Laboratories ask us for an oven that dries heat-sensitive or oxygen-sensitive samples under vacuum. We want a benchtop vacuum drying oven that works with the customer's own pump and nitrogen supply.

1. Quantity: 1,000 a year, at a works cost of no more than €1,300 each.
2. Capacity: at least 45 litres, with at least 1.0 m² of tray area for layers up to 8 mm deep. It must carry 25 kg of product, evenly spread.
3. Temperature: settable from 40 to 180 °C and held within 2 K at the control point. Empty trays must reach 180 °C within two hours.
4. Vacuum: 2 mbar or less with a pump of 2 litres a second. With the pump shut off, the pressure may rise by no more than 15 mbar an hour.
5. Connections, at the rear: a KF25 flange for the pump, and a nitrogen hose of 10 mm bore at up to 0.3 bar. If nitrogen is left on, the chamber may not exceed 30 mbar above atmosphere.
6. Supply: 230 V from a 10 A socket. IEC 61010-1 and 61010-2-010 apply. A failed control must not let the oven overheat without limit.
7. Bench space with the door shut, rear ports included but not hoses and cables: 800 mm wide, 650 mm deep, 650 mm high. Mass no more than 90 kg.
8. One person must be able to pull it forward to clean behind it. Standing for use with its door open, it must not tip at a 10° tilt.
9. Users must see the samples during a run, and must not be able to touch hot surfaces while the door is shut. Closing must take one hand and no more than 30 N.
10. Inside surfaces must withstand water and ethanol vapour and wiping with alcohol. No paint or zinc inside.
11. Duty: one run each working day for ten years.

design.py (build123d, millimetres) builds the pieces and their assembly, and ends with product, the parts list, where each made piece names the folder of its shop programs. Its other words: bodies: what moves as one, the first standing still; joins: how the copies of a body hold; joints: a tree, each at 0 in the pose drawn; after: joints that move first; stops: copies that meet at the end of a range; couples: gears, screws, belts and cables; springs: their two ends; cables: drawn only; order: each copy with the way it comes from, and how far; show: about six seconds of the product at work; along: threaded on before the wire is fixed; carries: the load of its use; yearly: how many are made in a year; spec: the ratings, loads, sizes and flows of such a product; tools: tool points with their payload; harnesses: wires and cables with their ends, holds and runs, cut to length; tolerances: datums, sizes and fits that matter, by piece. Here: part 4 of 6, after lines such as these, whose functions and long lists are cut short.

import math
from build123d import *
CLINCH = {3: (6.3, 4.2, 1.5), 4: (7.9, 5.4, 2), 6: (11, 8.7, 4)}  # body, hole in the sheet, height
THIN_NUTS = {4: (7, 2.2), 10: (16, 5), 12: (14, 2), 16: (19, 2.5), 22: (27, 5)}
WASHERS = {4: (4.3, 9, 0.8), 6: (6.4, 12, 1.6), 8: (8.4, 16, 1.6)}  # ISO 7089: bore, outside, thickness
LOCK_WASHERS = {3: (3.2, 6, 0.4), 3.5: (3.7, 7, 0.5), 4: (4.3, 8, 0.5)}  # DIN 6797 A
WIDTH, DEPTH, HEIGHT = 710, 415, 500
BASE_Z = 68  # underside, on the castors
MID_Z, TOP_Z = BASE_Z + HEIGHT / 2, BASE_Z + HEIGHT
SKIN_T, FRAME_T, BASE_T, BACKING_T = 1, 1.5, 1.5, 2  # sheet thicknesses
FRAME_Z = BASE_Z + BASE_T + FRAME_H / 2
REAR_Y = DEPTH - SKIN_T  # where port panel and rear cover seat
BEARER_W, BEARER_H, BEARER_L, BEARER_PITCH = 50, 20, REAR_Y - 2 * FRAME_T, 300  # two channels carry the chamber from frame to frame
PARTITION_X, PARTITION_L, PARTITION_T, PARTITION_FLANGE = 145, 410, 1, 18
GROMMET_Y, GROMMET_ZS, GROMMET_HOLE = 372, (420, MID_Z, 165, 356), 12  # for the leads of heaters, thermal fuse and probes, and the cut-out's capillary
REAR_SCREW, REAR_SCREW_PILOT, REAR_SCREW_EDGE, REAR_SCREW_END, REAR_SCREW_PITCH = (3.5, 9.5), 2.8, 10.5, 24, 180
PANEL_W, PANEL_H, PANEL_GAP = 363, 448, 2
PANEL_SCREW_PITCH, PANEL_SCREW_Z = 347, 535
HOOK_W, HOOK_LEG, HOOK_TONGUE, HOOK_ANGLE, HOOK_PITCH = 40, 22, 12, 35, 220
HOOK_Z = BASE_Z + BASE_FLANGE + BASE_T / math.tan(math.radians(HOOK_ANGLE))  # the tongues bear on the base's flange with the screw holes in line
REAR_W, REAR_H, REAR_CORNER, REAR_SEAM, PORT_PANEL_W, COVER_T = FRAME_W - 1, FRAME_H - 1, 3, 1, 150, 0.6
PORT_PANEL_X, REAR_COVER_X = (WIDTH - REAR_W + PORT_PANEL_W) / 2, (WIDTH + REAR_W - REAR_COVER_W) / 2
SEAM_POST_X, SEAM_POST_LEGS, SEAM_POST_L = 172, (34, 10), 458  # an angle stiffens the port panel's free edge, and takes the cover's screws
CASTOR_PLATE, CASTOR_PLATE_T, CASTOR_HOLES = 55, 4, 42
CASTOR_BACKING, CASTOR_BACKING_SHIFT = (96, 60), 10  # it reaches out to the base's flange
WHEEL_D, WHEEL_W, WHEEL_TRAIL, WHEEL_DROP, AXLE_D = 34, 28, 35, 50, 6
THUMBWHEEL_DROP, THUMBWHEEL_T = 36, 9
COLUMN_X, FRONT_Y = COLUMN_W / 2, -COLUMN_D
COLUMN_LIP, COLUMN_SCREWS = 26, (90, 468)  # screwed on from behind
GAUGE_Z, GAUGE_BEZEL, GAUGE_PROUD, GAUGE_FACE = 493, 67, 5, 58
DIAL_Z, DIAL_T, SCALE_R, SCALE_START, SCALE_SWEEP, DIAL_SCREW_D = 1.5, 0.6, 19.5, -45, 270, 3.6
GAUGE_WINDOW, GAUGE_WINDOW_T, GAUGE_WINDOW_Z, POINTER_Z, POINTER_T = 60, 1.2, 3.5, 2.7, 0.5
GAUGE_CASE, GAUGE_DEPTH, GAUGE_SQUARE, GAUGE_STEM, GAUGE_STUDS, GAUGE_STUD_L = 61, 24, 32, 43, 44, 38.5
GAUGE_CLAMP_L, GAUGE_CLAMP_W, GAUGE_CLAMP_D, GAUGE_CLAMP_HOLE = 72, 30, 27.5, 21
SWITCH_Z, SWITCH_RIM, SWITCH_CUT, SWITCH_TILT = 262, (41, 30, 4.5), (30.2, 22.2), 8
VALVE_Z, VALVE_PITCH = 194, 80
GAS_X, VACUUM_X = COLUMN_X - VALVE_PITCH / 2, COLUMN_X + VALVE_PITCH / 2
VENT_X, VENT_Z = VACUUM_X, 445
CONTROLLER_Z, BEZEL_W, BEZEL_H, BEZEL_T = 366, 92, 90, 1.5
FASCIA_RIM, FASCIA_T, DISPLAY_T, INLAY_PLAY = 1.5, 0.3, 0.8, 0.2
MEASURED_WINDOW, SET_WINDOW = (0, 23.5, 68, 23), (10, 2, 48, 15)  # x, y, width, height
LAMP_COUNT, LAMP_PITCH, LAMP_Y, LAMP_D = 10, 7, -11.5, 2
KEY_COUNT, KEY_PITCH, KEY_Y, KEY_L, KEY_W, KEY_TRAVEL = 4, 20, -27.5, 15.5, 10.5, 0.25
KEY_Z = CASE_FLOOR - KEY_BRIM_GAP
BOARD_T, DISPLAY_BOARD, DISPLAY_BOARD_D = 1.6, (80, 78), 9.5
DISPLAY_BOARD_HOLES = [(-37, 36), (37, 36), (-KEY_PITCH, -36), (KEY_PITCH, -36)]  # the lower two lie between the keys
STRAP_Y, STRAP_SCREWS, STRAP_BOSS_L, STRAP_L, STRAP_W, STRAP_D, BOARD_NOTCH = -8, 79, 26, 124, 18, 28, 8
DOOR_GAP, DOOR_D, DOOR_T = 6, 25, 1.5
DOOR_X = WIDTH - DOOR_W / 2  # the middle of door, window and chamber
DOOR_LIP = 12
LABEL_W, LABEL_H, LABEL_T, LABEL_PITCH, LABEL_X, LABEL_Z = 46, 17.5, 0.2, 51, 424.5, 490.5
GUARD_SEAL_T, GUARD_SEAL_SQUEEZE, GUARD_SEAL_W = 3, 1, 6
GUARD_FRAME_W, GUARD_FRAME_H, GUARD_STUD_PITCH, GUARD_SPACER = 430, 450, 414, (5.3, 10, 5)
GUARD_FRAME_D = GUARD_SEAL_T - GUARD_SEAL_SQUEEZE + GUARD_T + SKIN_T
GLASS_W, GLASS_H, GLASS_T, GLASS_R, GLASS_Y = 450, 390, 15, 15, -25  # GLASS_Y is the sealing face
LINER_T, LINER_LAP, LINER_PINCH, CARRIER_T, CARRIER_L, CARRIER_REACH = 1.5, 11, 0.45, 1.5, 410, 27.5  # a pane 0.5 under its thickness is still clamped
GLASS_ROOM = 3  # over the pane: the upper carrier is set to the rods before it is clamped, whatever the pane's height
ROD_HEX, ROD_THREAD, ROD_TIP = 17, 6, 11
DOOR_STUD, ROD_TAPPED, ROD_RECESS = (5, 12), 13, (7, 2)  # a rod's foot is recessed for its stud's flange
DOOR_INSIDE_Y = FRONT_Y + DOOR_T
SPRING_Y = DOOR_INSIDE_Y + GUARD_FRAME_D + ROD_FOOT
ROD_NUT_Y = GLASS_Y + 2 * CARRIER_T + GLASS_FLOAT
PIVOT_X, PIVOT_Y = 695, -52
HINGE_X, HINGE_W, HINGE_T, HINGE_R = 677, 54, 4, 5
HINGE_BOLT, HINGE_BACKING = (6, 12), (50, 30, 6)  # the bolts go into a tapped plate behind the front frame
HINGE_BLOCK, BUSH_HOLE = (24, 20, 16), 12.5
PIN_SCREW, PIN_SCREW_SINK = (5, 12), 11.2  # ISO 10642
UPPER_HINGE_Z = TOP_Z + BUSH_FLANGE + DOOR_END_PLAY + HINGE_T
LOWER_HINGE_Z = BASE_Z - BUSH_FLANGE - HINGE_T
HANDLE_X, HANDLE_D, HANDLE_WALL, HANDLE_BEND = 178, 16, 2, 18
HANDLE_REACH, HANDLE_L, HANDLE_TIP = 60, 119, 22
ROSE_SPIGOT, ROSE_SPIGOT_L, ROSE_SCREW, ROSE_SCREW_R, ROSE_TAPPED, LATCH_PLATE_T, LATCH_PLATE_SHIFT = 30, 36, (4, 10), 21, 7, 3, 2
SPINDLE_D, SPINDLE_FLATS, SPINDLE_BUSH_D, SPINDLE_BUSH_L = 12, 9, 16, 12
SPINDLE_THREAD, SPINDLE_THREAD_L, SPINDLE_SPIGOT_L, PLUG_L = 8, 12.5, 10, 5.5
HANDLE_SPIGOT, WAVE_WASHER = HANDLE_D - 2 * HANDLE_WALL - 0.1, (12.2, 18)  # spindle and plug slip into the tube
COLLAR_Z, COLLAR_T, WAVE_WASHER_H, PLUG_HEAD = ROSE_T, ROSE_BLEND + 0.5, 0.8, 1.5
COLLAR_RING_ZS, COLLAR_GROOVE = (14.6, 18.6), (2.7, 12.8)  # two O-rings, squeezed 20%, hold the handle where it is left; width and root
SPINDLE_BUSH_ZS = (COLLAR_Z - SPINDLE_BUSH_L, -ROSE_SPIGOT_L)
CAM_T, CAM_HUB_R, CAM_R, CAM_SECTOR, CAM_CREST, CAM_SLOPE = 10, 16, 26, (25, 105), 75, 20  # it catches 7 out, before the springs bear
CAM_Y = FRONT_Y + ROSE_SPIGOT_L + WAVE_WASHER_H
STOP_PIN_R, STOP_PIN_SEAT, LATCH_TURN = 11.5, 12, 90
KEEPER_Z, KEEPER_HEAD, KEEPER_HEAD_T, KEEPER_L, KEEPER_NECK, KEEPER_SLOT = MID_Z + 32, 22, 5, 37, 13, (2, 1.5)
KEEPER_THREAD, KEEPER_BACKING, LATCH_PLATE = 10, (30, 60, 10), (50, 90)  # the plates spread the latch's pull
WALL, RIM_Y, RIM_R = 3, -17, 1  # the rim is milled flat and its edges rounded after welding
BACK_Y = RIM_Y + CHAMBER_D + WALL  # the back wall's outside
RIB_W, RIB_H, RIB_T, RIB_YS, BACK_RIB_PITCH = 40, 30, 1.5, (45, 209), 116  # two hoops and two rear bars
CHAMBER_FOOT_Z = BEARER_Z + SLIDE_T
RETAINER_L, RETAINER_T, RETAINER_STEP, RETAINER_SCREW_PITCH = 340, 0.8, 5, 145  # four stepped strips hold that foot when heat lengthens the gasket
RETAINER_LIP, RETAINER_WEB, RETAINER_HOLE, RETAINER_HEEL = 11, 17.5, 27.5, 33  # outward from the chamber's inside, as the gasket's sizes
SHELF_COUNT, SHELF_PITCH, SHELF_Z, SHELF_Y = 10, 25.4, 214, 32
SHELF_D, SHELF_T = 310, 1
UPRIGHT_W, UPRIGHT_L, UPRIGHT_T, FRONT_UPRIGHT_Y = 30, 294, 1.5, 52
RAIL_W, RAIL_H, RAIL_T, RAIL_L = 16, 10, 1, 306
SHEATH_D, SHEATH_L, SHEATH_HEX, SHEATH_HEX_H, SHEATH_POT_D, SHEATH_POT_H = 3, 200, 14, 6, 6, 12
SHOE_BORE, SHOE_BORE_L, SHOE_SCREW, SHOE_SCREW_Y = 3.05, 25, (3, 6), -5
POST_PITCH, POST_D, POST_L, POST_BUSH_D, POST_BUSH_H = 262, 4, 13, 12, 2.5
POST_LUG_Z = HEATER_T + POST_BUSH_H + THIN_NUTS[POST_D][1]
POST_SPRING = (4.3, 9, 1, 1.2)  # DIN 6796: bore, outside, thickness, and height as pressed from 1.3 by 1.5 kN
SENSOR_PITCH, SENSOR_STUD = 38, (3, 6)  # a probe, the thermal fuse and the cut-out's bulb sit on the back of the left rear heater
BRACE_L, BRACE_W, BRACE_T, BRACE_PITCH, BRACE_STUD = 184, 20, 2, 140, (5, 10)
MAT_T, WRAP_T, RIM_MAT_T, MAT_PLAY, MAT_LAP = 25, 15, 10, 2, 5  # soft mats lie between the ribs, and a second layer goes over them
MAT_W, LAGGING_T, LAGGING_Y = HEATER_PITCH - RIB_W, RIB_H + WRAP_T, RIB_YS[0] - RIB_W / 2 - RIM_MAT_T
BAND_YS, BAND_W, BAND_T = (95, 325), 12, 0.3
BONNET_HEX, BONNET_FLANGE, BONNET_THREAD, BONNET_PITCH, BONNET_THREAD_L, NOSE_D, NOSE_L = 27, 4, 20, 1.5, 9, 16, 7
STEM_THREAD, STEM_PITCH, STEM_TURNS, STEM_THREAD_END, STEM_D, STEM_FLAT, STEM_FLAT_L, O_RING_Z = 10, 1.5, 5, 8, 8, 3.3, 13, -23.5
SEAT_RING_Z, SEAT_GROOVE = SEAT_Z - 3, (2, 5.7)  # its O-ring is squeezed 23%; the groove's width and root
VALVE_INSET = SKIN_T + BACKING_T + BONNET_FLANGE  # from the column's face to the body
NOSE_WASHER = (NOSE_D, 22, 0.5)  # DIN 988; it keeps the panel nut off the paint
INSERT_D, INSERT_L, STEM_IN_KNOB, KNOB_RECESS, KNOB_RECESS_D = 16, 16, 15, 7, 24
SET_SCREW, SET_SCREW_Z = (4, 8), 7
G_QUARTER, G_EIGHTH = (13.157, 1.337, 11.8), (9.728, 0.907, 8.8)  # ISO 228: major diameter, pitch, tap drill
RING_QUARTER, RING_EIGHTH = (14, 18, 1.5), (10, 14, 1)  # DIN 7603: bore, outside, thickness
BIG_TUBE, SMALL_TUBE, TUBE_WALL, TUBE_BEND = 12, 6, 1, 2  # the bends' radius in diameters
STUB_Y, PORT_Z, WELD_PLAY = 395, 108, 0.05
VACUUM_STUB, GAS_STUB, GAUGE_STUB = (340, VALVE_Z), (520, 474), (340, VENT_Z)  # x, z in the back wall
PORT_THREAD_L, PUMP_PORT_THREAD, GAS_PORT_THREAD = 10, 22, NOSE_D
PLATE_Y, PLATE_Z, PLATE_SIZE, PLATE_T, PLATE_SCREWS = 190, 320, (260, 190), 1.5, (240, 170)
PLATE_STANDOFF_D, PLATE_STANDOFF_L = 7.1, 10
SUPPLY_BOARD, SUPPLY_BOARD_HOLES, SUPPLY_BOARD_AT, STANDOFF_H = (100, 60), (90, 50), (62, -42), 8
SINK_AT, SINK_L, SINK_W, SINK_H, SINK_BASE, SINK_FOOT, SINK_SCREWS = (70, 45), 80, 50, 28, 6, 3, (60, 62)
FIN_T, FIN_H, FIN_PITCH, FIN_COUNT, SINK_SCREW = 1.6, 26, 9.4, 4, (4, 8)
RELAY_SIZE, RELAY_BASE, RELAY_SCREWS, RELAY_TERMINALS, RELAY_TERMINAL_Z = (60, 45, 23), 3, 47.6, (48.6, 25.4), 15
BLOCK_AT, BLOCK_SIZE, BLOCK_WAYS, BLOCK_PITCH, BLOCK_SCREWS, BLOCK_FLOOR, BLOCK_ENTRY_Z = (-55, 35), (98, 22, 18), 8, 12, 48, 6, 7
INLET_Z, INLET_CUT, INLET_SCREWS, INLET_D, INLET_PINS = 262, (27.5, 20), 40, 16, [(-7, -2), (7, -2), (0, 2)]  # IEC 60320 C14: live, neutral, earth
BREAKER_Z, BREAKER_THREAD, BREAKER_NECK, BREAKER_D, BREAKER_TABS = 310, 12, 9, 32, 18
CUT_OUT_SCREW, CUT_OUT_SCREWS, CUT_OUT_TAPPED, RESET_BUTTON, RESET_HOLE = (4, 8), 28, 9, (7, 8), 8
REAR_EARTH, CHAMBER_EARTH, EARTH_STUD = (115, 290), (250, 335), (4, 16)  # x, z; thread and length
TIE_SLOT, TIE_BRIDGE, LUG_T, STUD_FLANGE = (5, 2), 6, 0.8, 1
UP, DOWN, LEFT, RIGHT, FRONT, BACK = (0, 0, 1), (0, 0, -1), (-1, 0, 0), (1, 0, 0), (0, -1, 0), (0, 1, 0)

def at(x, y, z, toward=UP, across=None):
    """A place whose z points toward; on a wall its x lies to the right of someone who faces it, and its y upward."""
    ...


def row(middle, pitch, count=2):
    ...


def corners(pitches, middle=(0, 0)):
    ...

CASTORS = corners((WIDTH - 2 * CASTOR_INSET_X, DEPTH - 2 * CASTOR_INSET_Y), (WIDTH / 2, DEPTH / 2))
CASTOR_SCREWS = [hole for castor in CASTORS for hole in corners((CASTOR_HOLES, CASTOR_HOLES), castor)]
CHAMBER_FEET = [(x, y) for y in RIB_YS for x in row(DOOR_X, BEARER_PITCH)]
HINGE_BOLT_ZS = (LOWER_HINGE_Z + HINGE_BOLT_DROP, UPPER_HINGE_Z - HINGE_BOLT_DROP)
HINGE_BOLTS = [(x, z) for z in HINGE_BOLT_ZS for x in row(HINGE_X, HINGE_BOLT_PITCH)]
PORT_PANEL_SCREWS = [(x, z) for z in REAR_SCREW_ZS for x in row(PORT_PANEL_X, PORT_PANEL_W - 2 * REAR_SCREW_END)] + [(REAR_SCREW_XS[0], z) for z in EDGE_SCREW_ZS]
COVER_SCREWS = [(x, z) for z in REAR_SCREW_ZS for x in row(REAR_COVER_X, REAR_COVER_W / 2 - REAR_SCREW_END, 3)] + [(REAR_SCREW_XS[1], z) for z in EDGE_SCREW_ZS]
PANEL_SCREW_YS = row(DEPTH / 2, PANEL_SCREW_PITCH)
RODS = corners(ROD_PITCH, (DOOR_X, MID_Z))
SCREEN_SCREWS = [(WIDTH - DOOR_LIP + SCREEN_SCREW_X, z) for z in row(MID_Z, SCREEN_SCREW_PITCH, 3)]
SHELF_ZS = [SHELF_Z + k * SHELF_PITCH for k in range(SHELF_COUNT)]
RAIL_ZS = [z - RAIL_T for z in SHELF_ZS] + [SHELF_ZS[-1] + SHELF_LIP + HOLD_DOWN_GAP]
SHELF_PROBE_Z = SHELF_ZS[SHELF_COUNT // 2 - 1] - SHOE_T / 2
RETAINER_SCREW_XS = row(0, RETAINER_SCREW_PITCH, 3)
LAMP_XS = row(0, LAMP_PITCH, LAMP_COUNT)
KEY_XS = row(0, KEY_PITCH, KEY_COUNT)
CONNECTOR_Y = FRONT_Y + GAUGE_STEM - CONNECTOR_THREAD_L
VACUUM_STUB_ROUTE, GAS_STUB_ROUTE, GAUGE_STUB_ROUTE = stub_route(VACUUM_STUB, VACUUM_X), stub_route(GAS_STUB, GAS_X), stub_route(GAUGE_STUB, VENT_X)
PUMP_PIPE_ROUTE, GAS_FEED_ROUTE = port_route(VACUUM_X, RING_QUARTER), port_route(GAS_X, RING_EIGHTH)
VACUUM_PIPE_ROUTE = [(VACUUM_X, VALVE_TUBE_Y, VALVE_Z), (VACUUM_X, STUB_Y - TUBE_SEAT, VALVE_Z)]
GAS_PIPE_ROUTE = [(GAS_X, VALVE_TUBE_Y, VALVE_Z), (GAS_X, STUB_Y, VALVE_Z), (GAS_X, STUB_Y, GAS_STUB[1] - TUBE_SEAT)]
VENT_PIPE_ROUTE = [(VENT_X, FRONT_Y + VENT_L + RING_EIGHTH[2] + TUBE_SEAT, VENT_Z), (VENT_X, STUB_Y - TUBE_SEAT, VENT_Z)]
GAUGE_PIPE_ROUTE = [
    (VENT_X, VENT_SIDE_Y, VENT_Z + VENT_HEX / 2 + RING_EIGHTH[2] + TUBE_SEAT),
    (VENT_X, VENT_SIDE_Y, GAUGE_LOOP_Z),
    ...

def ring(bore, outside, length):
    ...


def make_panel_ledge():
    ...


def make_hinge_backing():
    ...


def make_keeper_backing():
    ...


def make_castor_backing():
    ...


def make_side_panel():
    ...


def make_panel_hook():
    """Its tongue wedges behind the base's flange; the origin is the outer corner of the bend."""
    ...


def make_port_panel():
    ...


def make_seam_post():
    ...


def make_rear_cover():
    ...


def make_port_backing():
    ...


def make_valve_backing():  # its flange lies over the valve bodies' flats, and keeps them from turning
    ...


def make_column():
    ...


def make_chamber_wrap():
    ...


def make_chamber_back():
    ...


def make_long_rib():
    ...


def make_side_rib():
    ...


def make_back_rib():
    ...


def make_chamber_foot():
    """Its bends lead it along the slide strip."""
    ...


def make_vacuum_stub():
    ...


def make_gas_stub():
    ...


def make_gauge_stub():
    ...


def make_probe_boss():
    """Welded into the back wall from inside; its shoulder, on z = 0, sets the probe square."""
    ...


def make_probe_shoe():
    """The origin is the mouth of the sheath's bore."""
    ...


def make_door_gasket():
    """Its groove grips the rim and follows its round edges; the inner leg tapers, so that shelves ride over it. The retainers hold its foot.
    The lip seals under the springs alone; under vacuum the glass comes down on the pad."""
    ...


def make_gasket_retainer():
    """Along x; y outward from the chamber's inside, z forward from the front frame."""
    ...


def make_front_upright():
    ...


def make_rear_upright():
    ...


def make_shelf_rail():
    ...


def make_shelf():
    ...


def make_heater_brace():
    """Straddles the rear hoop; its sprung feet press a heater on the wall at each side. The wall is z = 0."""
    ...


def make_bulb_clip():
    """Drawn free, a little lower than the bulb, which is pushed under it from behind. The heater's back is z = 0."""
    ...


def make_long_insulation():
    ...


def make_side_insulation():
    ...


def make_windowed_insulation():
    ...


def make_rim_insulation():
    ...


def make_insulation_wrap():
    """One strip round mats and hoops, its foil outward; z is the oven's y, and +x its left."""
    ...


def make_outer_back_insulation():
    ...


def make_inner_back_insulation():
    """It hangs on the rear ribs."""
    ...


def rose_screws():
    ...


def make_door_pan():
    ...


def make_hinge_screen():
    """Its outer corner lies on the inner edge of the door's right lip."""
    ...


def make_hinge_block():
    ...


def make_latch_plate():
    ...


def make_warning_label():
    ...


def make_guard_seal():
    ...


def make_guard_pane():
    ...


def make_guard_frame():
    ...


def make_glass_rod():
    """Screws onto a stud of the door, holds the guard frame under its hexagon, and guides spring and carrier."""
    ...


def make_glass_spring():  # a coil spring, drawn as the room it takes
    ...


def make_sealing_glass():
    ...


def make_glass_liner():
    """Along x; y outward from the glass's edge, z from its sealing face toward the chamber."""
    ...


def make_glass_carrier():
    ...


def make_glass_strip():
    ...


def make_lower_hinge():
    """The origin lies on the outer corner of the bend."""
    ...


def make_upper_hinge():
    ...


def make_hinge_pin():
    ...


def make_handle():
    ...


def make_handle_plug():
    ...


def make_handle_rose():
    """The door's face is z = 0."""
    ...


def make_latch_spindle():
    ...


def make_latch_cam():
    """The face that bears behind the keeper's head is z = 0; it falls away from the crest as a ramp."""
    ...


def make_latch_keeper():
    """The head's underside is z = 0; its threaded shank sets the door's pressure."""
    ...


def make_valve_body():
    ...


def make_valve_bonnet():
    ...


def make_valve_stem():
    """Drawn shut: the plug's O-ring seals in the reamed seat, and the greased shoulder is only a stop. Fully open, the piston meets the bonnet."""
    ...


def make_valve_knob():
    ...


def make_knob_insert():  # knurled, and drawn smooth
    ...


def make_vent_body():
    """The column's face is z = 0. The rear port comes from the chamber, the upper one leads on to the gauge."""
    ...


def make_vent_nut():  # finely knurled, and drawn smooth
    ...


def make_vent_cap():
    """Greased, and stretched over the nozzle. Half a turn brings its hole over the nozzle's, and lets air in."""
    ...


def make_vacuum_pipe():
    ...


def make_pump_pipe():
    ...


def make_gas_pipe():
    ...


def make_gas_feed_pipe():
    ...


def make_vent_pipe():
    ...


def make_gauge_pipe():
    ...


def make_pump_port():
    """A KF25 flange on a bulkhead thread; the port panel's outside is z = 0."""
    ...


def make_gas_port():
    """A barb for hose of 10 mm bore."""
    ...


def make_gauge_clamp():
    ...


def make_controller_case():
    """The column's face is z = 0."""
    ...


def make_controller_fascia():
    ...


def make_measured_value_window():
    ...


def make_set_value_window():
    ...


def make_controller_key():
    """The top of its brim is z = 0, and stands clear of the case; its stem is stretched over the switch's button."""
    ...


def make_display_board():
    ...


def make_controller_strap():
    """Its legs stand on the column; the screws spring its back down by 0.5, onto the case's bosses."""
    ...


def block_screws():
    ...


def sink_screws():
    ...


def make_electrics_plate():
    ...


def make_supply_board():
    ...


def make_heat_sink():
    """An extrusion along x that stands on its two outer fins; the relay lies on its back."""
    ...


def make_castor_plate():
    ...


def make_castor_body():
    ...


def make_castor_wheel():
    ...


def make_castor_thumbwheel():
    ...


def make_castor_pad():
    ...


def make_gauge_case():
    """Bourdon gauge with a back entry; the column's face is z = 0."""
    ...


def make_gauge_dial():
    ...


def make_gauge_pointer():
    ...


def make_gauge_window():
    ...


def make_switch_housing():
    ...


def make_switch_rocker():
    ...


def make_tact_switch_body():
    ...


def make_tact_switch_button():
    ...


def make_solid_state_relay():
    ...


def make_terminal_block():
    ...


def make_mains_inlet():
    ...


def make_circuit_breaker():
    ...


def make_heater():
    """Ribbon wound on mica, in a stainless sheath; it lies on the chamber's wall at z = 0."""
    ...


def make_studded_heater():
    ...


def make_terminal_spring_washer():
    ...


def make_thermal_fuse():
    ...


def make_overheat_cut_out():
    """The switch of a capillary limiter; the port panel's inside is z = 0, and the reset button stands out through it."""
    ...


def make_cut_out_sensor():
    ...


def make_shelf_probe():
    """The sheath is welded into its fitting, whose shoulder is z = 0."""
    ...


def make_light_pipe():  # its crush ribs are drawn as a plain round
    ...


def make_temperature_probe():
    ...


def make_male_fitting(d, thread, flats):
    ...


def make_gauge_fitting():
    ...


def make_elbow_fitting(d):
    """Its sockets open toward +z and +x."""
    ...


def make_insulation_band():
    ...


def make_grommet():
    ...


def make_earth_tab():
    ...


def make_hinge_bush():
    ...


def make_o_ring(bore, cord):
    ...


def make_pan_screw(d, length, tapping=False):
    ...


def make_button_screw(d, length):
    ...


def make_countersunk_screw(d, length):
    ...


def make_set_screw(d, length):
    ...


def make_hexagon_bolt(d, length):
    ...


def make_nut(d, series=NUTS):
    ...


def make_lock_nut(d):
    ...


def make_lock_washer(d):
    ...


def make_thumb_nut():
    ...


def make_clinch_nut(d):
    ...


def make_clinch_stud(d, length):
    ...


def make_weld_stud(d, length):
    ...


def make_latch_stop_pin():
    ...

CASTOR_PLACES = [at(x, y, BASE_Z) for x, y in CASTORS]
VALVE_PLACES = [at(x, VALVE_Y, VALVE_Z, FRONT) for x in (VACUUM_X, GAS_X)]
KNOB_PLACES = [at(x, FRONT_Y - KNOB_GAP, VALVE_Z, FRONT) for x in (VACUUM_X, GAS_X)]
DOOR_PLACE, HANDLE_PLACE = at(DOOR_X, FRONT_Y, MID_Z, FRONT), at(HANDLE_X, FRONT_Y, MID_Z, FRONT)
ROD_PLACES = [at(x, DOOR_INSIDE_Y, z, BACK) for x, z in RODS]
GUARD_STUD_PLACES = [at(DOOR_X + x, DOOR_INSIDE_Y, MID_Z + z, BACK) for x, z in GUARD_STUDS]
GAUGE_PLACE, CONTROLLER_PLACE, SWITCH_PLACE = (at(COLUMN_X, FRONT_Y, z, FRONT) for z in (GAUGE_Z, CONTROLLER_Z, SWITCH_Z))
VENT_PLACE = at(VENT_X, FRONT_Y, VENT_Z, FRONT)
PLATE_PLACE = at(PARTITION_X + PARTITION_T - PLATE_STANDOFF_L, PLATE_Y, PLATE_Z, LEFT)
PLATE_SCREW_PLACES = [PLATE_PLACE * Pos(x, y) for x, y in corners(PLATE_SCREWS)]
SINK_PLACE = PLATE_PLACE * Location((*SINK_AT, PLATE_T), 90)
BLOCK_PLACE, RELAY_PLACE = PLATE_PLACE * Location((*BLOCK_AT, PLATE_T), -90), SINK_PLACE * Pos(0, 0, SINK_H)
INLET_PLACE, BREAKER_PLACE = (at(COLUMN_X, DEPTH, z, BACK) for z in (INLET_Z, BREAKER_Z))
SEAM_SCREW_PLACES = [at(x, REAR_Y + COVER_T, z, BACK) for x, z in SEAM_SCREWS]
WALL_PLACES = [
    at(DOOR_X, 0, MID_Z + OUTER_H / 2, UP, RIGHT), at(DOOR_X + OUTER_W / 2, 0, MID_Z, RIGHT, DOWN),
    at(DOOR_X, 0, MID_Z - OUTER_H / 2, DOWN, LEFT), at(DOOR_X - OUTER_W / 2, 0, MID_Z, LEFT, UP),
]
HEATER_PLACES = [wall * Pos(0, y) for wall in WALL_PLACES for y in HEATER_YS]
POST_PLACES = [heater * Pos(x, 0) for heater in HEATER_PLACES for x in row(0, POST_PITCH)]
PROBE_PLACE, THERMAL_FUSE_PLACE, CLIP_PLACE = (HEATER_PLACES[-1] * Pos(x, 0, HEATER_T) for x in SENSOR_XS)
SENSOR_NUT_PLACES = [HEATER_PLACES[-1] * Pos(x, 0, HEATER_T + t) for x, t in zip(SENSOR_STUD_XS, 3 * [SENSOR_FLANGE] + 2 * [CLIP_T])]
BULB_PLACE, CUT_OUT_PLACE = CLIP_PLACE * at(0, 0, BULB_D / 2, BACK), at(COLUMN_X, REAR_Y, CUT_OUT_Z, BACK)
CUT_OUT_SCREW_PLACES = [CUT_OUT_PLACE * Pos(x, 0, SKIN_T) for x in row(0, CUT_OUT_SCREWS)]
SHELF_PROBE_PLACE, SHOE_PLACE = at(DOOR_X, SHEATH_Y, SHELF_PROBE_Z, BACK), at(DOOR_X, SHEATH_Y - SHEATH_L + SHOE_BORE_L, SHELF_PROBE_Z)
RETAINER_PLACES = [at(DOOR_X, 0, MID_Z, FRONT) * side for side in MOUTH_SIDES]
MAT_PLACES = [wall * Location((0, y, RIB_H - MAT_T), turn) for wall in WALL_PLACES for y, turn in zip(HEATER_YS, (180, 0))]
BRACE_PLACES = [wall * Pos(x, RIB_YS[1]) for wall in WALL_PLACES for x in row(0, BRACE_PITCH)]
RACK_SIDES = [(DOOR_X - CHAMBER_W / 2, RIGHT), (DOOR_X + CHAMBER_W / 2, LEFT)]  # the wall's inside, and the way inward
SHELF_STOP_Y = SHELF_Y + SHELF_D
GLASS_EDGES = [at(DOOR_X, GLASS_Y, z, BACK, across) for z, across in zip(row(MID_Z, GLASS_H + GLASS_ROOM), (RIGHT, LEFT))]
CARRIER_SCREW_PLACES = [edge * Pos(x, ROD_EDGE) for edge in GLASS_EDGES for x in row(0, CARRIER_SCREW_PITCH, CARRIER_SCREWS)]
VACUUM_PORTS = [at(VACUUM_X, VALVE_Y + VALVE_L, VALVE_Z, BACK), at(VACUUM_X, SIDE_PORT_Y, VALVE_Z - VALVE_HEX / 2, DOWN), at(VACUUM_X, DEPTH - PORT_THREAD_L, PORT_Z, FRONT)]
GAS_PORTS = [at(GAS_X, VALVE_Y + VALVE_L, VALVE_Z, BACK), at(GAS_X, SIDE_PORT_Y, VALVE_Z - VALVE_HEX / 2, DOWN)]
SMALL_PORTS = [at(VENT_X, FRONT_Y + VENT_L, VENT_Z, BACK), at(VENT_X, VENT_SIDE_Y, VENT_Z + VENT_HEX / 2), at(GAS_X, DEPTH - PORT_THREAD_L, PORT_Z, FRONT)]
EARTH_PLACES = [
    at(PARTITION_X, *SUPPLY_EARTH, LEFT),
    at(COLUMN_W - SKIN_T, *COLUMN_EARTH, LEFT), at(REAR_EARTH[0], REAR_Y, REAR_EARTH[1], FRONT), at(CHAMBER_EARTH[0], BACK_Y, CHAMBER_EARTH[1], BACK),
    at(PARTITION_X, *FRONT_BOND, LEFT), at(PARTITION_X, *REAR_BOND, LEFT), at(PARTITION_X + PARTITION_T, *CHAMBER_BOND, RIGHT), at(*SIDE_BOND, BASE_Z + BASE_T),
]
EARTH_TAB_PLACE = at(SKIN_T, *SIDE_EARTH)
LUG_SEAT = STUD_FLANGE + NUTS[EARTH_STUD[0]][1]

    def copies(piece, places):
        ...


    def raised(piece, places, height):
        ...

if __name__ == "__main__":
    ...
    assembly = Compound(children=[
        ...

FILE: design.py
        *copies(make_grommet(), [at(PARTITION_X, GROMMET_Y, z, LEFT) for z in GROMMET_ZS]),  # Grommet
        at(SKIN_T, DEPTH / 2, MID_Z + PANEL_H / 2 + PANEL_GAP, RIGHT) * make_panel_ledge(),  # Panel ledge-1
        *copies(make_hinge_backing(), [at(HINGE_X, FRAME_T, z, BACK) for z in HINGE_BOLT_ZS]),  # Hinge backing
        at(HANDLE_X, FRAME_T, KEEPER_Z, BACK) * make_keeper_backing(),  # Keeper backing-1
        at(SKIN_T, DEPTH / 2, MID_Z, LEFT) * make_side_panel(),  # Side panel-1
        *copies(make_panel_hook(), [at(SKIN_T, y, HOOK_Z, FRONT) for y in row(DEPTH / 2, HOOK_PITCH)]),  # Panel hook
        *copies(make_clinch_nut(3), [at(SKIN_T + FRAME_T, y, PANEL_SCREW_Z, RIGHT) for y in PANEL_SCREW_YS]),  # Side panel nut
        *copies(make_button_screw(3, 6), [at(0, y, PANEL_SCREW_Z, LEFT) for y in PANEL_SCREW_YS]),  # Side panel screw
        at(PORT_PANEL_X, DEPTH, FRAME_Z, FRONT) * make_port_panel(),  # Port panel-1
        at(COLUMN_X, REAR_Y, PORT_Z, FRONT) * make_port_backing(),  # Port backing-1
        at(SEAM_POST_X, REAR_Y, FRAME_Z, UP, LEFT) * make_seam_post(),  # Seam post-1
        *copies(make_pan_screw(*REAR_SCREW, tapping=True), [at(x, DEPTH, z, BACK) for x, z in PORT_PANEL_SCREWS]),  # Port panel screw
        at(REAR_COVER_X, REAR_Y + COVER_T, FRAME_Z, FRONT) * make_rear_cover(),  # Rear cover-1
        *copies(make_pan_screw(*REAR_SCREW, tapping=True), [at(x, REAR_Y + COVER_T, z, BACK) for x, z in COVER_SCREWS]),  # Rear cover screw
        *copies(make_lock_washer(REAR_SCREW[0]), SEAM_SCREW_PLACES),  # Seam washer
        *raised(make_pan_screw(*REAR_SCREW, tapping=True), SEAM_SCREW_PLACES, LOCK_WASHERS[REAR_SCREW[0]][2]),  # Seam screw
        at(COLUMN_X, FRONT_Y, MID_Z, FRONT) * make_column(),  # Column-1
        at(COLUMN_X, FRONT_Y + SKIN_T, VALVE_Z, FRONT) * make_valve_backing(),  # Valve backing-1
        *copies(make_clinch_nut(4), [at(x, -SKIN_T, z, FRONT) for x, z in corners(COLUMN_SCREWS, (COLUMN_X, MID_Z))]),  # Column nut
        *copies(make_pan_screw(4, 8), [at(x, FRAME_T, z, BACK) for x, z in corners(COLUMN_SCREWS, (COLUMN_X, MID_Z))]),  # Column screw

        *copies(make_castor_plate(), CASTOR_PLACES),  # Castor plate
        *copies(make_castor_body(), CASTOR_PLACES),  # Castor body
        *copies(make_castor_wheel(), [place * at(0, WHEEL_TRAIL, -WHEEL_DROP, LEFT) for place in CASTOR_PLACES]),  # Castor wheel
        *raised(make_castor_thumbwheel(), CASTOR_PLACES, -THUMBWHEEL_DROP),  # Castor thumbwheel
        *raised(make_castor_pad(), CASTOR_PLACES, -BASE_Z),  # Castor pad
        *copies(make_castor_backing(), [at(x, y, BASE_Z + BASE_T, UP, LEFT if x < WIDTH / 2 else RIGHT) * Pos(CASTOR_BACKING_SHIFT, 0) for x, y in CASTORS]),  # Castor backing
        *copies(make_clinch_nut(6), [at(x, y, BASE_Z + BASE_T + BACKING_T) for x, y in CASTOR_SCREWS]),  # Castor nut
        *copies(make_hexagon_bolt(6, 12), [at(x, y, BASE_Z - CASTOR_PLATE_T, DOWN) for x, y in CASTOR_SCREWS]),  # Castor screw

        at(DOOR_X, RIM_Y, MID_Z, FRONT) * make_chamber_wrap(),  # Chamber wrap-1
        at(DOOR_X, BACK_Y, MID_Z, FRONT) * make_chamber_back(),  # Chamber back-1
        *copies(make_long_rib(), [wall * Pos(0, y, RIB_H) for wall in WALL_PLACES[0::2] for y in RIB_YS]),  # Long rib
        *copies(make_side_rib(), [wall * Pos(0, y, RIB_H) for wall in WALL_PLACES[1::2] for y in RIB_YS]),  # Side rib
        *copies(make_back_rib(), [at(DOOR_X, BACK_Y + RIB_H, z, BACK) for z in row(MID_Z, BACK_RIB_PITCH)]),  # Back rib
        *copies(make_chamber_foot(), [at(x, y, CHAMBER_FOOT_Z, DOWN) for x, y in CHAMBER_FEET]),  # Chamber foot

        *copies(make_clinch_nut(6), [at(x, y, CHAMBER_FOOT_Z + RIB_T) for x, y in CHAMBER_FEET]),  # Chamber nut
        *copies(ring(*WASHERS[6]), [at(x, y, BASE_Z + BEARER_H, DOWN) for x, y in CHAMBER_FEET]),  # Chamber washer
        *copies(make_hexagon_bolt(6, 16), [at(x, y, BASE_Z + BEARER_H - WASHERS[6][2], DOWN) for x, y in CHAMBER_FEET]),  # Chamber bolt
        Pos(VACUUM_STUB_ROUTE[0]) * make_vacuum_stub(),  # Vacuum stub-1
        Pos(GAS_STUB_ROUTE[0]) * make_gas_stub(),  # Gas stub-1
        Pos(GAUGE_STUB_ROUTE[0]) * make_gauge_stub(),  # Gauge stub-1
        at(DOOR_X, RIM_Y, MID_Z, FRONT) * make_door_gasket(),  # Door gasket-1
        *copies(make_gasket_retainer(), RETAINER_PLACES),  # Gasket retainer
        *copies(make_pan_screw(*REAR_SCREW, tapping=True), [place * Pos(x, RETAINER_HOLE, RETAINER_T) for place in RETAINER_PLACES for x in RETAINER_SCREW_XS]),  # Retainer screw
        at(DOOR_X, BACK_Y, SHELF_PROBE_Z, BACK) * make_probe_boss(),  # Probe boss-1
        SHELF_PROBE_PLACE * Pos(0, 0, -RING_EIGHTH[2]) * ring(*RING_EIGHTH),  # Probe copper ring-1
        SHELF_PROBE_PLACE * make_shelf_probe(),  # Shelf probe-1
        SHOE_PLACE * make_probe_shoe(),  # Probe shoe-1
        SHOE_PLACE * at(SHEATH_D / 2 + SHOE_SCREW[1], SHOE_SCREW_Y, 0, RIGHT) * make_set_screw(*SHOE_SCREW),  # Shoe screw-1

        *copies(make_front_upright(), [at(x, FRONT_UPRIGHT_Y, MID_Z, way) for x, way in RACK_SIDES]),  # Front upright
        *copies(make_rear_upright(), [at(x, SHELF_STOP_Y + UPRIGHT_T, MID_Z, (0, 0, way[0]), FRONT) for x, way in RACK_SIDES]),  # Rear upright
        *copies(make_shelf_rail(), [at(x + way[0] * UPRIGHT_T, SHELF_Y + RAIL_L / 2, z, (0, -way[0], 0), way) for x, way in RACK_SIDES for z in RAIL_ZS]),  # Shelf rail
        *copies(make_shelf(), [at(DOOR_X, SHELF_Y + SHELF_D / 2, z, DOWN, BACK) for z in SHELF_ZS]),  # Shelf

        *raised(make_clinch_stud(*BRACE_STUD), BRACE_PLACES, RIB_H - RIB_T),  # Heater stud
        *copies(make_heater(), HEATER_PLACES[:-1]),  # Heater
        HEATER_PLACES[-1] * make_studded_heater(),  # Studded heater-1
        *raised(ring(*WASHERS[POST_D]), POST_PLACES, POST_LUG_Z + LUG_T),  # Terminal washer
        *raised(make_terminal_spring_washer(), POST_PLACES, POST_LUG_Z + LUG_T + WASHERS[POST_D][2]),  # Terminal spring washer
        *raised(make_nut(POST_D), POST_PLACES, POST_LUG_Z + LUG_T + WASHERS[POST_D][2] + POST_SPRING[3]),  # Terminal nut
        *copies(make_heater_brace(), BRACE_PLACES),  # Heater brace
        *raised(make_nut(BRACE_STUD[0]), BRACE_PLACES, RIB_H + BRACE_T),  # Heater nut
        PROBE_PLACE * make_temperature_probe(),  # Temperature probe-1
        CLIP_PLACE * make_bulb_clip(),  # Bulb clip-1
        BULB_PLACE * make_cut_out_sensor(),  # Cut-out sensor-1
        THERMAL_FUSE_PLACE * make_thermal_fuse(),  # Thermal fuse-1
        *copies(make_lock_washer(SENSOR_STUD[0]), SENSOR_NUT_PLACES),  # Sensor washer
        *raised(make_nut(SENSOR_STUD[0]), SENSOR_NUT_PLACES, LOCK_WASHERS[SENSOR_STUD[0]][2]),  # Sensor nut
        *copies(make_long_insulation(), MAT_PLACES[0:2] + MAT_PLACES[4:6]),  # Long insulation
        *copies(make_side_insulation(), MAT_PLACES[2:4] + MAT_PLACES[6:7]),  # Side insulation
        MAT_PLACES[-1] * make_windowed_insulation(),  # Windowed insulation-1
        at(DOOR_X, LAGGING_Y, MID_Z, BACK) * make_rim_insulation(),  # Rim insulation-1
        at(DOOR_X, 0, MID_Z, BACK) * make_insulation_wrap(),  # Insulation wrap-1
        at(DOOR_X, BACK_Y, MID_Z, BACK) * make_inner_back_insulation(),  # Inner back insulation-1
        at(DOOR_X, BACK_Y + MAT_T, MID_Z, BACK) * make_outer_back_insulation(),  # Outer back insulation-1
        *copies(make_insulation_band(), [at(DOOR_X, y, MID_Z, FRONT) for y in BAND_YS]),  # Insulation band

        DOOR_PLACE * make_door_pan(),  # Door pan-1
        *copies(make_hinge_block(), [at(PIVOT_X, PIVOT_Y, z) for z in row(MID_Z, HEIGHT - 2 * DOOR_T - HINGE_BLOCK[2])]),  # Hinge block
        *copies(make_hinge_bush(), [at(PIVOT_X, PIVOT_Y, BASE_Z, DOWN), at(PIVOT_X, PIVOT_Y, TOP_Z)]),  # Hinge bush
        HANDLE_PLACE * Pos(LATCH_PLATE_SHIFT, 0, -DOOR_T - LATCH_PLATE_T) * make_latch_plate(),  # Latch plate-1
        *copies(make_warning_label(), [at(x, FRONT_Y, LABEL_Z, FRONT) for x in row(LABEL_X, LABEL_PITCH)]),  # Warning label
        at(DOOR_X, DOOR_INSIDE_Y, MID_Z, BACK) * make_guard_seal(),  # Guard seal-1
        at(DOOR_X, DOOR_INSIDE_Y + GUARD_SEAL_T - GUARD_SEAL_SQUEEZE, MID_Z, BACK) * make_guard_pane(),  # Guard pane-1
        at(DOOR_X, DOOR_INSIDE_Y + GUARD_FRAME_D, MID_Z, BACK) * make_guard_frame(),  # Guard frame-1
        *copies(make_weld_stud(*DOOR_STUD), ROD_PLACES + GUARD_STUD_PLACES),  # Door stud
        *raised(ring(*GUARD_SPACER), GUARD_STUD_PLACES, STUD_FLANGE),  # Guard spacer
        *raised(make_nut(DOOR_STUD[0]), GUARD_STUD_PLACES, GUARD_FRAME_D),  # Guard nut
        *copies(make_glass_rod(), ROD_PLACES),  # Glass rod
        *copies(make_glass_spring(), [at(x, SPRING_Y, z, BACK) for x, z in RODS]),  # Glass spring
        *copies(ring(*WASHERS[ROD_THREAD]), [at(x, ROD_NUT_Y, z, BACK) for x, z in RODS]),  # Rod washer
        *copies(make_lock_nut(ROD_THREAD), [at(x, ROD_NUT_Y + WASHERS[ROD_THREAD][2], z, BACK) for x, z in RODS]),  # Rod nut
        at(DOOR_X, GLASS_Y, MID_Z - GLASS_ROOM / 2, FRONT) * make_sealing_glass(),  # Sealing glass-1
        *copies(make_glass_liner(), GLASS_EDGES),  # Glass liner
        *copies(make_glass_carrier(), GLASS_EDGES),  # Glass carrier
        *raised(make_glass_strip(), GLASS_EDGES, CARRIER_T),  # Glass strip
        *copies(make_clinch_nut(4), [place * at(0, 0, 0, DOWN) for place in CARRIER_SCREW_PLACES]),  # Carrier nut
        *raised(make_pan_screw(4, 8), CARRIER_SCREW_PLACES, 2 * CARRIER_T),  # Carrier screw

        at(HINGE_X, 0, LOWER_HINGE_Z) * make_lower_hinge(),  # Lower hinge-1
        at(HINGE_X, 0, UPPER_HINGE_Z) * make_upper_hinge(),  # Upper hinge-1
        *copies(make_hinge_pin(), [at(PIVOT_X, PIVOT_Y, LOWER_HINGE_Z + HINGE_T), at(PIVOT_X, PIVOT_Y, UPPER_HINGE_Z - HINGE_T, DOWN)]),  # Hinge pin
        *copies(make_countersunk_screw(*PIN_SCREW), [at(PIVOT_X, PIVOT_Y, LOWER_HINGE_Z, DOWN), at(PIVOT_X, PIVOT_Y, UPPER_HINGE_Z)]),  # Pin screw
        *copies(make_hexagon_bolt(*HINGE_BOLT), [at(x, -HINGE_T, z, FRONT) for x, z in HINGE_BOLTS]),  # Hinge bolt
        at(WIDTH - DOOR_LIP, FRONT_Y + DOOR_D, MID_Z) * make_hinge_screen(),  # Hinge screen-1
        *copies(make_pan_screw(*REAR_SCREW, tapping=True), [at(x, FRONT_Y + DOOR_D + SKIN_T, z, BACK) for x, z in SCREEN_SCREWS]),  # Screen screw

        HANDLE_PLACE * make_handle_rose(),  # Handle rose-1
        *copies(make_pan_screw(*ROSE_SCREW), [HANDLE_PLACE * at(x, y, -DOOR_T - LATCH_PLATE_T, DOWN) for x, y in rose_screws()]),  # Rose screw
        *copies(ring(SPINDLE_D, SPINDLE_BUSH_D, SPINDLE_BUSH_L), [HANDLE_PLACE * Pos(0, 0, z) for z in SPINDLE_BUSH_ZS]),  # Spindle bush
        HANDLE_PLACE * at(0, -STOP_PIN_R, STOP_PIN_SEAT - ROSE_SPIGOT_L, UP, BACK) * make_latch_stop_pin(),  # Latch stop pin-1
        HANDLE_PLACE * Pos(0, 0, COLLAR_Z + COLLAR_T) * make_handle(),  # Handle-1
        HANDLE_PLACE * Pos(0, -HANDLE_L, HANDLE_TIP) * make_handle_plug(),  # Handle plug-1
        HANDLE_PLACE * make_latch_spindle(),  # Latch spindle-1
        *copies(make_o_ring(12.5, 2), [HANDLE_PLACE * Pos(0, 0, z) for z in COLLAR_RING_ZS]),  # Handle O-ring
        at(HANDLE_X, CAM_Y, MID_Z, FRONT) * ring(*WAVE_WASHER, WAVE_WASHER_H),  # Wave washer-1
        at(HANDLE_X, CAM_Y, MID_Z, FRONT) * make_latch_cam(),  # Latch cam-1
        at(HANDLE_X, CAM_Y + CAM_T, MID_Z, BACK) * ring(*WASHERS[SPINDLE_THREAD]),  # Cam washer-1
        at(HANDLE_X, CAM_Y + CAM_T + WASHERS[SPINDLE_THREAD][2], MID_Z, BACK) * make_lock_nut(SPINDLE_THREAD),  # Cam nut-1
        at(HANDLE_X, CAM_Y, KEEPER_Z, FRONT) * make_latch_keeper(),  # Latch keeper-1
        at(HANDLE_X, 0, KEEPER_Z, FRONT) * make_nut(KEEPER_THREAD, THIN_NUTS),  # Keeper nut-1

        *copies(make_valve_body(), VALVE_PLACES),  # Valve body
        *copies(make_valve_bonnet(), VALVE_PLACES),  # Valve bonnet
        *copies(make_valve_stem(), VALVE_PLACES),  # Valve stem
        *raised(make_o_ring(10.5, 2), VALVE_PLACES, O_RING_Z),  # Stem O-ring
        *raised(make_o_ring(5.5, 1.5), VALVE_PLACES, SEAT_RING_Z),  # Seat O-ring
        *raised(ring(*NOSE_WASHER), VALVE_PLACES, VALVE_INSET),  # Panel washer
        *raised(make_nut(NOSE_D, THIN_NUTS), VALVE_PLACES, VALVE_INSET + NOSE_WASHER[2]),  # Valve nut
        *copies(make_valve_knob(), KNOB_PLACES),  # Valve knob
        *raised(make_knob_insert(), KNOB_PLACES, KNOB_RECESS),  # Knob insert
        *copies(make_set_screw(*SET_SCREW), [place * at(0, -STEM_FLAT - SET_SCREW[1], KNOB_RECESS + SET_SCREW_Z, FRONT) for place in KNOB_PLACES]),  # Knob screw
        VENT_PLACE * make_vent_body(),  # Vent body-1
        VENT_PLACE * make_vent_nut(),  # Vent nut-1
        VENT_PLACE * make_vent_cap(),  # Vent cap-1
        GAUGE_PLACE * make_gauge_case(),  # Gauge case-1
        GAUGE_PLACE * Pos(0, 0, DIAL_Z) * make_gauge_dial(),  # Gauge dial-1
        GAUGE_PLACE * Location((0, 0, POINTER_Z), SCALE_START) * make_gauge_pointer(),  # Gauge pointer-1
        GAUGE_PLACE * Pos(0, 0, GAUGE_WINDOW_Z) * make_gauge_window(),  # Gauge window-1
        GAUGE_PLACE * at(0, 0, -GAUGE_CLAMP_D, DOWN) * make_gauge_clamp(),  # Gauge clamp-1
        *copies(make_thumb_nut(), [GAUGE_PLACE * at(0, y, -GAUGE_CLAMP_D, DOWN) for y in row(0, GAUGE_STUDS)]),  # Gauge nut
        at(COLUMN_X, CONNECTOR_Y, GAUGE_Z, BACK) * make_gauge_fitting(),  # Gauge fitting-1
        *copies(ring(*RING_QUARTER), VACUUM_PORTS + GAS_PORTS),  # Large copper ring
        *copies(ring(*RING_EIGHTH), SMALL_PORTS),  # Small copper ring
        *raised(make_male_fitting(BIG_TUBE, G_QUARTER, 19), VACUUM_PORTS, RING_QUARTER[2]),  # Vacuum fitting
        *raised(make_male_fitting(SMALL_TUBE, G_QUARTER, 19), GAS_PORTS, RING_QUARTER[2]),  # Gas fitting
        *raised(make_male_fitting(SMALL_TUBE, G_EIGHTH, 14), SMALL_PORTS, RING_EIGHTH[2]),  # Small fitting
        at(VACUUM_X, STUB_Y, VALVE_Z, FRONT) * make_elbow_fitting(BIG_TUBE),  # Vacuum elbow-1
        *copies(make_elbow_fitting(SMALL_TUBE), [at(GAS_X, STUB_Y, GAS_STUB[1], DOWN), at(VENT_X, STUB_Y, VENT_Z, FRONT)]),  # Small elbow
        Pos(VACUUM_PIPE_ROUTE[0]) * make_vacuum_pipe(),  # Vacuum pipe-1
        Pos(PUMP_PIPE_ROUTE[0]) * make_pump_pipe(),  # Pump pipe-1
        Pos(GAS_PIPE_ROUTE[0]) * make_gas_pipe(),  # Gas pipe-1
        Pos(GAS_FEED_ROUTE[0]) * make_gas_feed_pipe(),  # Gas feed pipe-1
        Pos(VENT_PIPE_ROUTE[0]) * make_vent_pipe(),  # Vent pipe-1
        Pos(GAUGE_PIPE_ROUTE[0]) * make_gauge_pipe(),  # Gauge pipe-1
        at(VACUUM_X, DEPTH, PORT_Z, BACK) * make_pump_port(),  # Pump port-1
        at(VACUUM_X, REAR_Y - BACKING_T, PORT_Z, FRONT) * make_nut(PUMP_PORT_THREAD, THIN_NUTS),  # Pump port nut-1
        at(GAS_X, DEPTH, PORT_Z, BACK) * make_gas_port(),  # Gas port-1
        at(GAS_X, REAR_Y - BACKING_T, PORT_Z, FRONT) * make_nut(GAS_PORT_THREAD, THIN_NUTS),  # Gas port nut-1

        CONTROLLER_PLACE * make_controller_case(),  # Controller case-1
        CONTROLLER_PLACE * Pos(0, 0, BEZEL_T - FASCIA_T) * make_controller_fascia(),  # Controller fascia-1
        *copies(make_light_pipe(), [CONTROLLER_PLACE * Pos(x, LAMP_Y, BEZEL_T - FASCIA_T) for x in LAMP_XS]),  # Light pipe
        CONTROLLER_PLACE * Pos(*MEASURED_WINDOW[:2], BEZEL_T - DISPLAY_T) * make_measured_value_window(),  # Measured value window-1
        CONTROLLER_PLACE * Pos(*SET_WINDOW[:2], BEZEL_T - DISPLAY_T) * make_set_value_window(),  # Set value window-1
        *copies(make_controller_key(), [CONTROLLER_PLACE * Pos(x, KEY_Y, KEY_Z) for x in KEY_XS]),  # Controller key
        *copies(make_tact_switch_body(), [CONTROLLER_PLACE * Pos(x, KEY_Y, -DISPLAY_BOARD_D) for x in KEY_XS]),  # Key switch
        *copies(make_tact_switch_button(), [CONTROLLER_PLACE * Pos(x, KEY_Y, -DISPLAY_BOARD_D) for x in KEY_XS]),  # Key button
        CONTROLLER_PLACE * Pos(0, 0, -DISPLAY_BOARD_D - BOARD_T) * make_display_board(),  # Display board-1
        *copies(make_pan_screw(2.2, 6.5, tapping=True), [CONTROLLER_PLACE * at(x, y, -DISPLAY_BOARD_D - BOARD_T, DOWN) for x, y in DISPLAY_BOARD_HOLES]),  # Display board screw
        CONTROLLER_PLACE * at(0, STRAP_Y, -STRAP_D, DOWN) * make_controller_strap(),  # Controller strap-1
        *copies(make_pan_screw(2.9, 9.5, tapping=True), [CONTROLLER_PLACE * at(x, STRAP_Y, -STRAP_D, DOWN) for x in row(0, STRAP_SCREWS)]),  # Strap screw
        SWITCH_PLACE * make_switch_housing(),  # Switch housing-1
        SWITCH_PLACE * Location((0, 0, SWITCH_RIM[2] - 1), (0, SWITCH_TILT, 0)) * make_switch_rocker(),  # Switch rocker-1

        *raised(ring(4, PLATE_STANDOFF_D, PLATE_STANDOFF_L), PLATE_SCREW_PLACES, -PLATE_STANDOFF_L),  # Plate standoff
        PLATE_PLACE * make_electrics_plate(),  # Electrics plate-1
        *raised(make_lock_washer(4), PLATE_SCREW_PLACES, PLATE_T),  # Plate washer
        *raised(make_pan_screw(4, 8), PLATE_SCREW_PLACES, PLATE_T + LOCK_WASHERS[4][2]),  # Plate screw
        *copies(ring(3, CLINCH[3][1], STANDOFF_H), [PLATE_PLACE * Pos(x, y) for x, y in corners(SUPPLY_BOARD_HOLES, SUPPLY_BOARD_AT)]),  # Board standoff
        PLATE_PLACE * Pos(*SUPPLY_BOARD_AT, STANDOFF_H) * make_supply_board(),  # Supply board-1
        *copies(make_pan_screw(3, 6), [PLATE_PLACE * Pos(x, y, STANDOFF_H + BOARD_T) for x, y in corners(SUPPLY_BOARD_HOLES, SUPPLY_BOARD_AT)]),  # Supply board screw
        SINK_PLACE * make_heat_sink(),  # Heat sink-1
        *copies(make_clinch_nut(4), [PLATE_PLACE * at(x, y, 0, DOWN) for x, y in sink_screws()]),  # Heat sink nut
        *copies(make_pan_screw(*SINK_SCREW), [PLATE_PLACE * Pos(x, y, PLATE_T + SINK_FOOT) for x, y in sink_screws()]),  # Heat sink screw
        RELAY_PLACE * make_solid_state_relay(),  # Solid state relay-1
        *copies(make_pan_screw(*SINK_SCREW), [RELAY_PLACE * Pos(x, 0, RELAY_BASE) for x in row(0, RELAY_SCREWS)]),  # Relay screw
        BLOCK_PLACE * make_terminal_block(),  # Terminal block-1
        *copies(make_clinch_nut(3), [PLATE_PLACE * at(x, y, 0, DOWN) for x, y in block_screws()]),  # Terminal block nut
        *copies(make_pan_screw(3, 10), [PLATE_PLACE * Pos(x, y, PLATE_T + BLOCK_FLOOR) for x, y in block_screws()]),  # Terminal block screw
        INLET_PLACE * make_mains_inlet(),  # Mains inlet-1
        *copies(make_clinch_nut(3), [INLET_PLACE * at(x, 0, -SKIN_T, DOWN) for x in row(0, INLET_SCREWS)]),  # Inlet nut
        *copies(make_countersunk_screw(3, 8), [INLET_PLACE * Pos(x, 0, 3) for x in row(0, INLET_SCREWS)]),  # Inlet screw
        BREAKER_PLACE * make_circuit_breaker(),  # Circuit breaker-1
        BREAKER_PLACE * make_nut(BREAKER_THREAD, THIN_NUTS),  # Breaker nut-1

        CUT_OUT_PLACE * make_overheat_cut_out(),  # Overheat cut-out-1
        *copies(make_lock_washer(CUT_OUT_SCREW[0]), CUT_OUT_SCREW_PLACES),  # Cut-out washer
        *raised(make_pan_screw(*CUT_OUT_SCREW), CUT_OUT_SCREW_PLACES, LOCK_WASHERS[CUT_OUT_SCREW[0]][2]),  # Cut-out screw
        *copies(make_weld_stud(*EARTH_STUD), EARTH_PLACES),  # Earth stud
        *raised(make_nut(EARTH_STUD[0]), EARTH_PLACES, STUD_FLANGE),  # Earth nut
        *raised(make_lock_washer(4), EARTH_PLACES, LUG_SEAT + LUG_T),  # Earth washer
        *raised(make_nut(EARTH_STUD[0]), EARTH_PLACES, LUG_SEAT + LUG_T + LOCK_WASHERS[4][2]),  # Lug nut
        EARTH_TAB_PLACE * make_earth_tab(),  # Earth tab-1
    ])


# The product


def each(name, count, first=1):
    return [f"{name}-{k}" for k in range(first, first + count)]


def made(material, finish, *names, **more):
    return {name: {"folder": name.lower().replace(" ", "_"), "material": material, "finish": finish, **more} for name in names}


def bought(what, *names, **more):
    return {name: {"bought": what, **more} for name in names}


def thread(male, d, pitch, z0, z1, x=0, y=0):
    return {"male": male, "d": d, "pitch": pitch, "from": [x, y, z0], "to": [x, y, z1]}
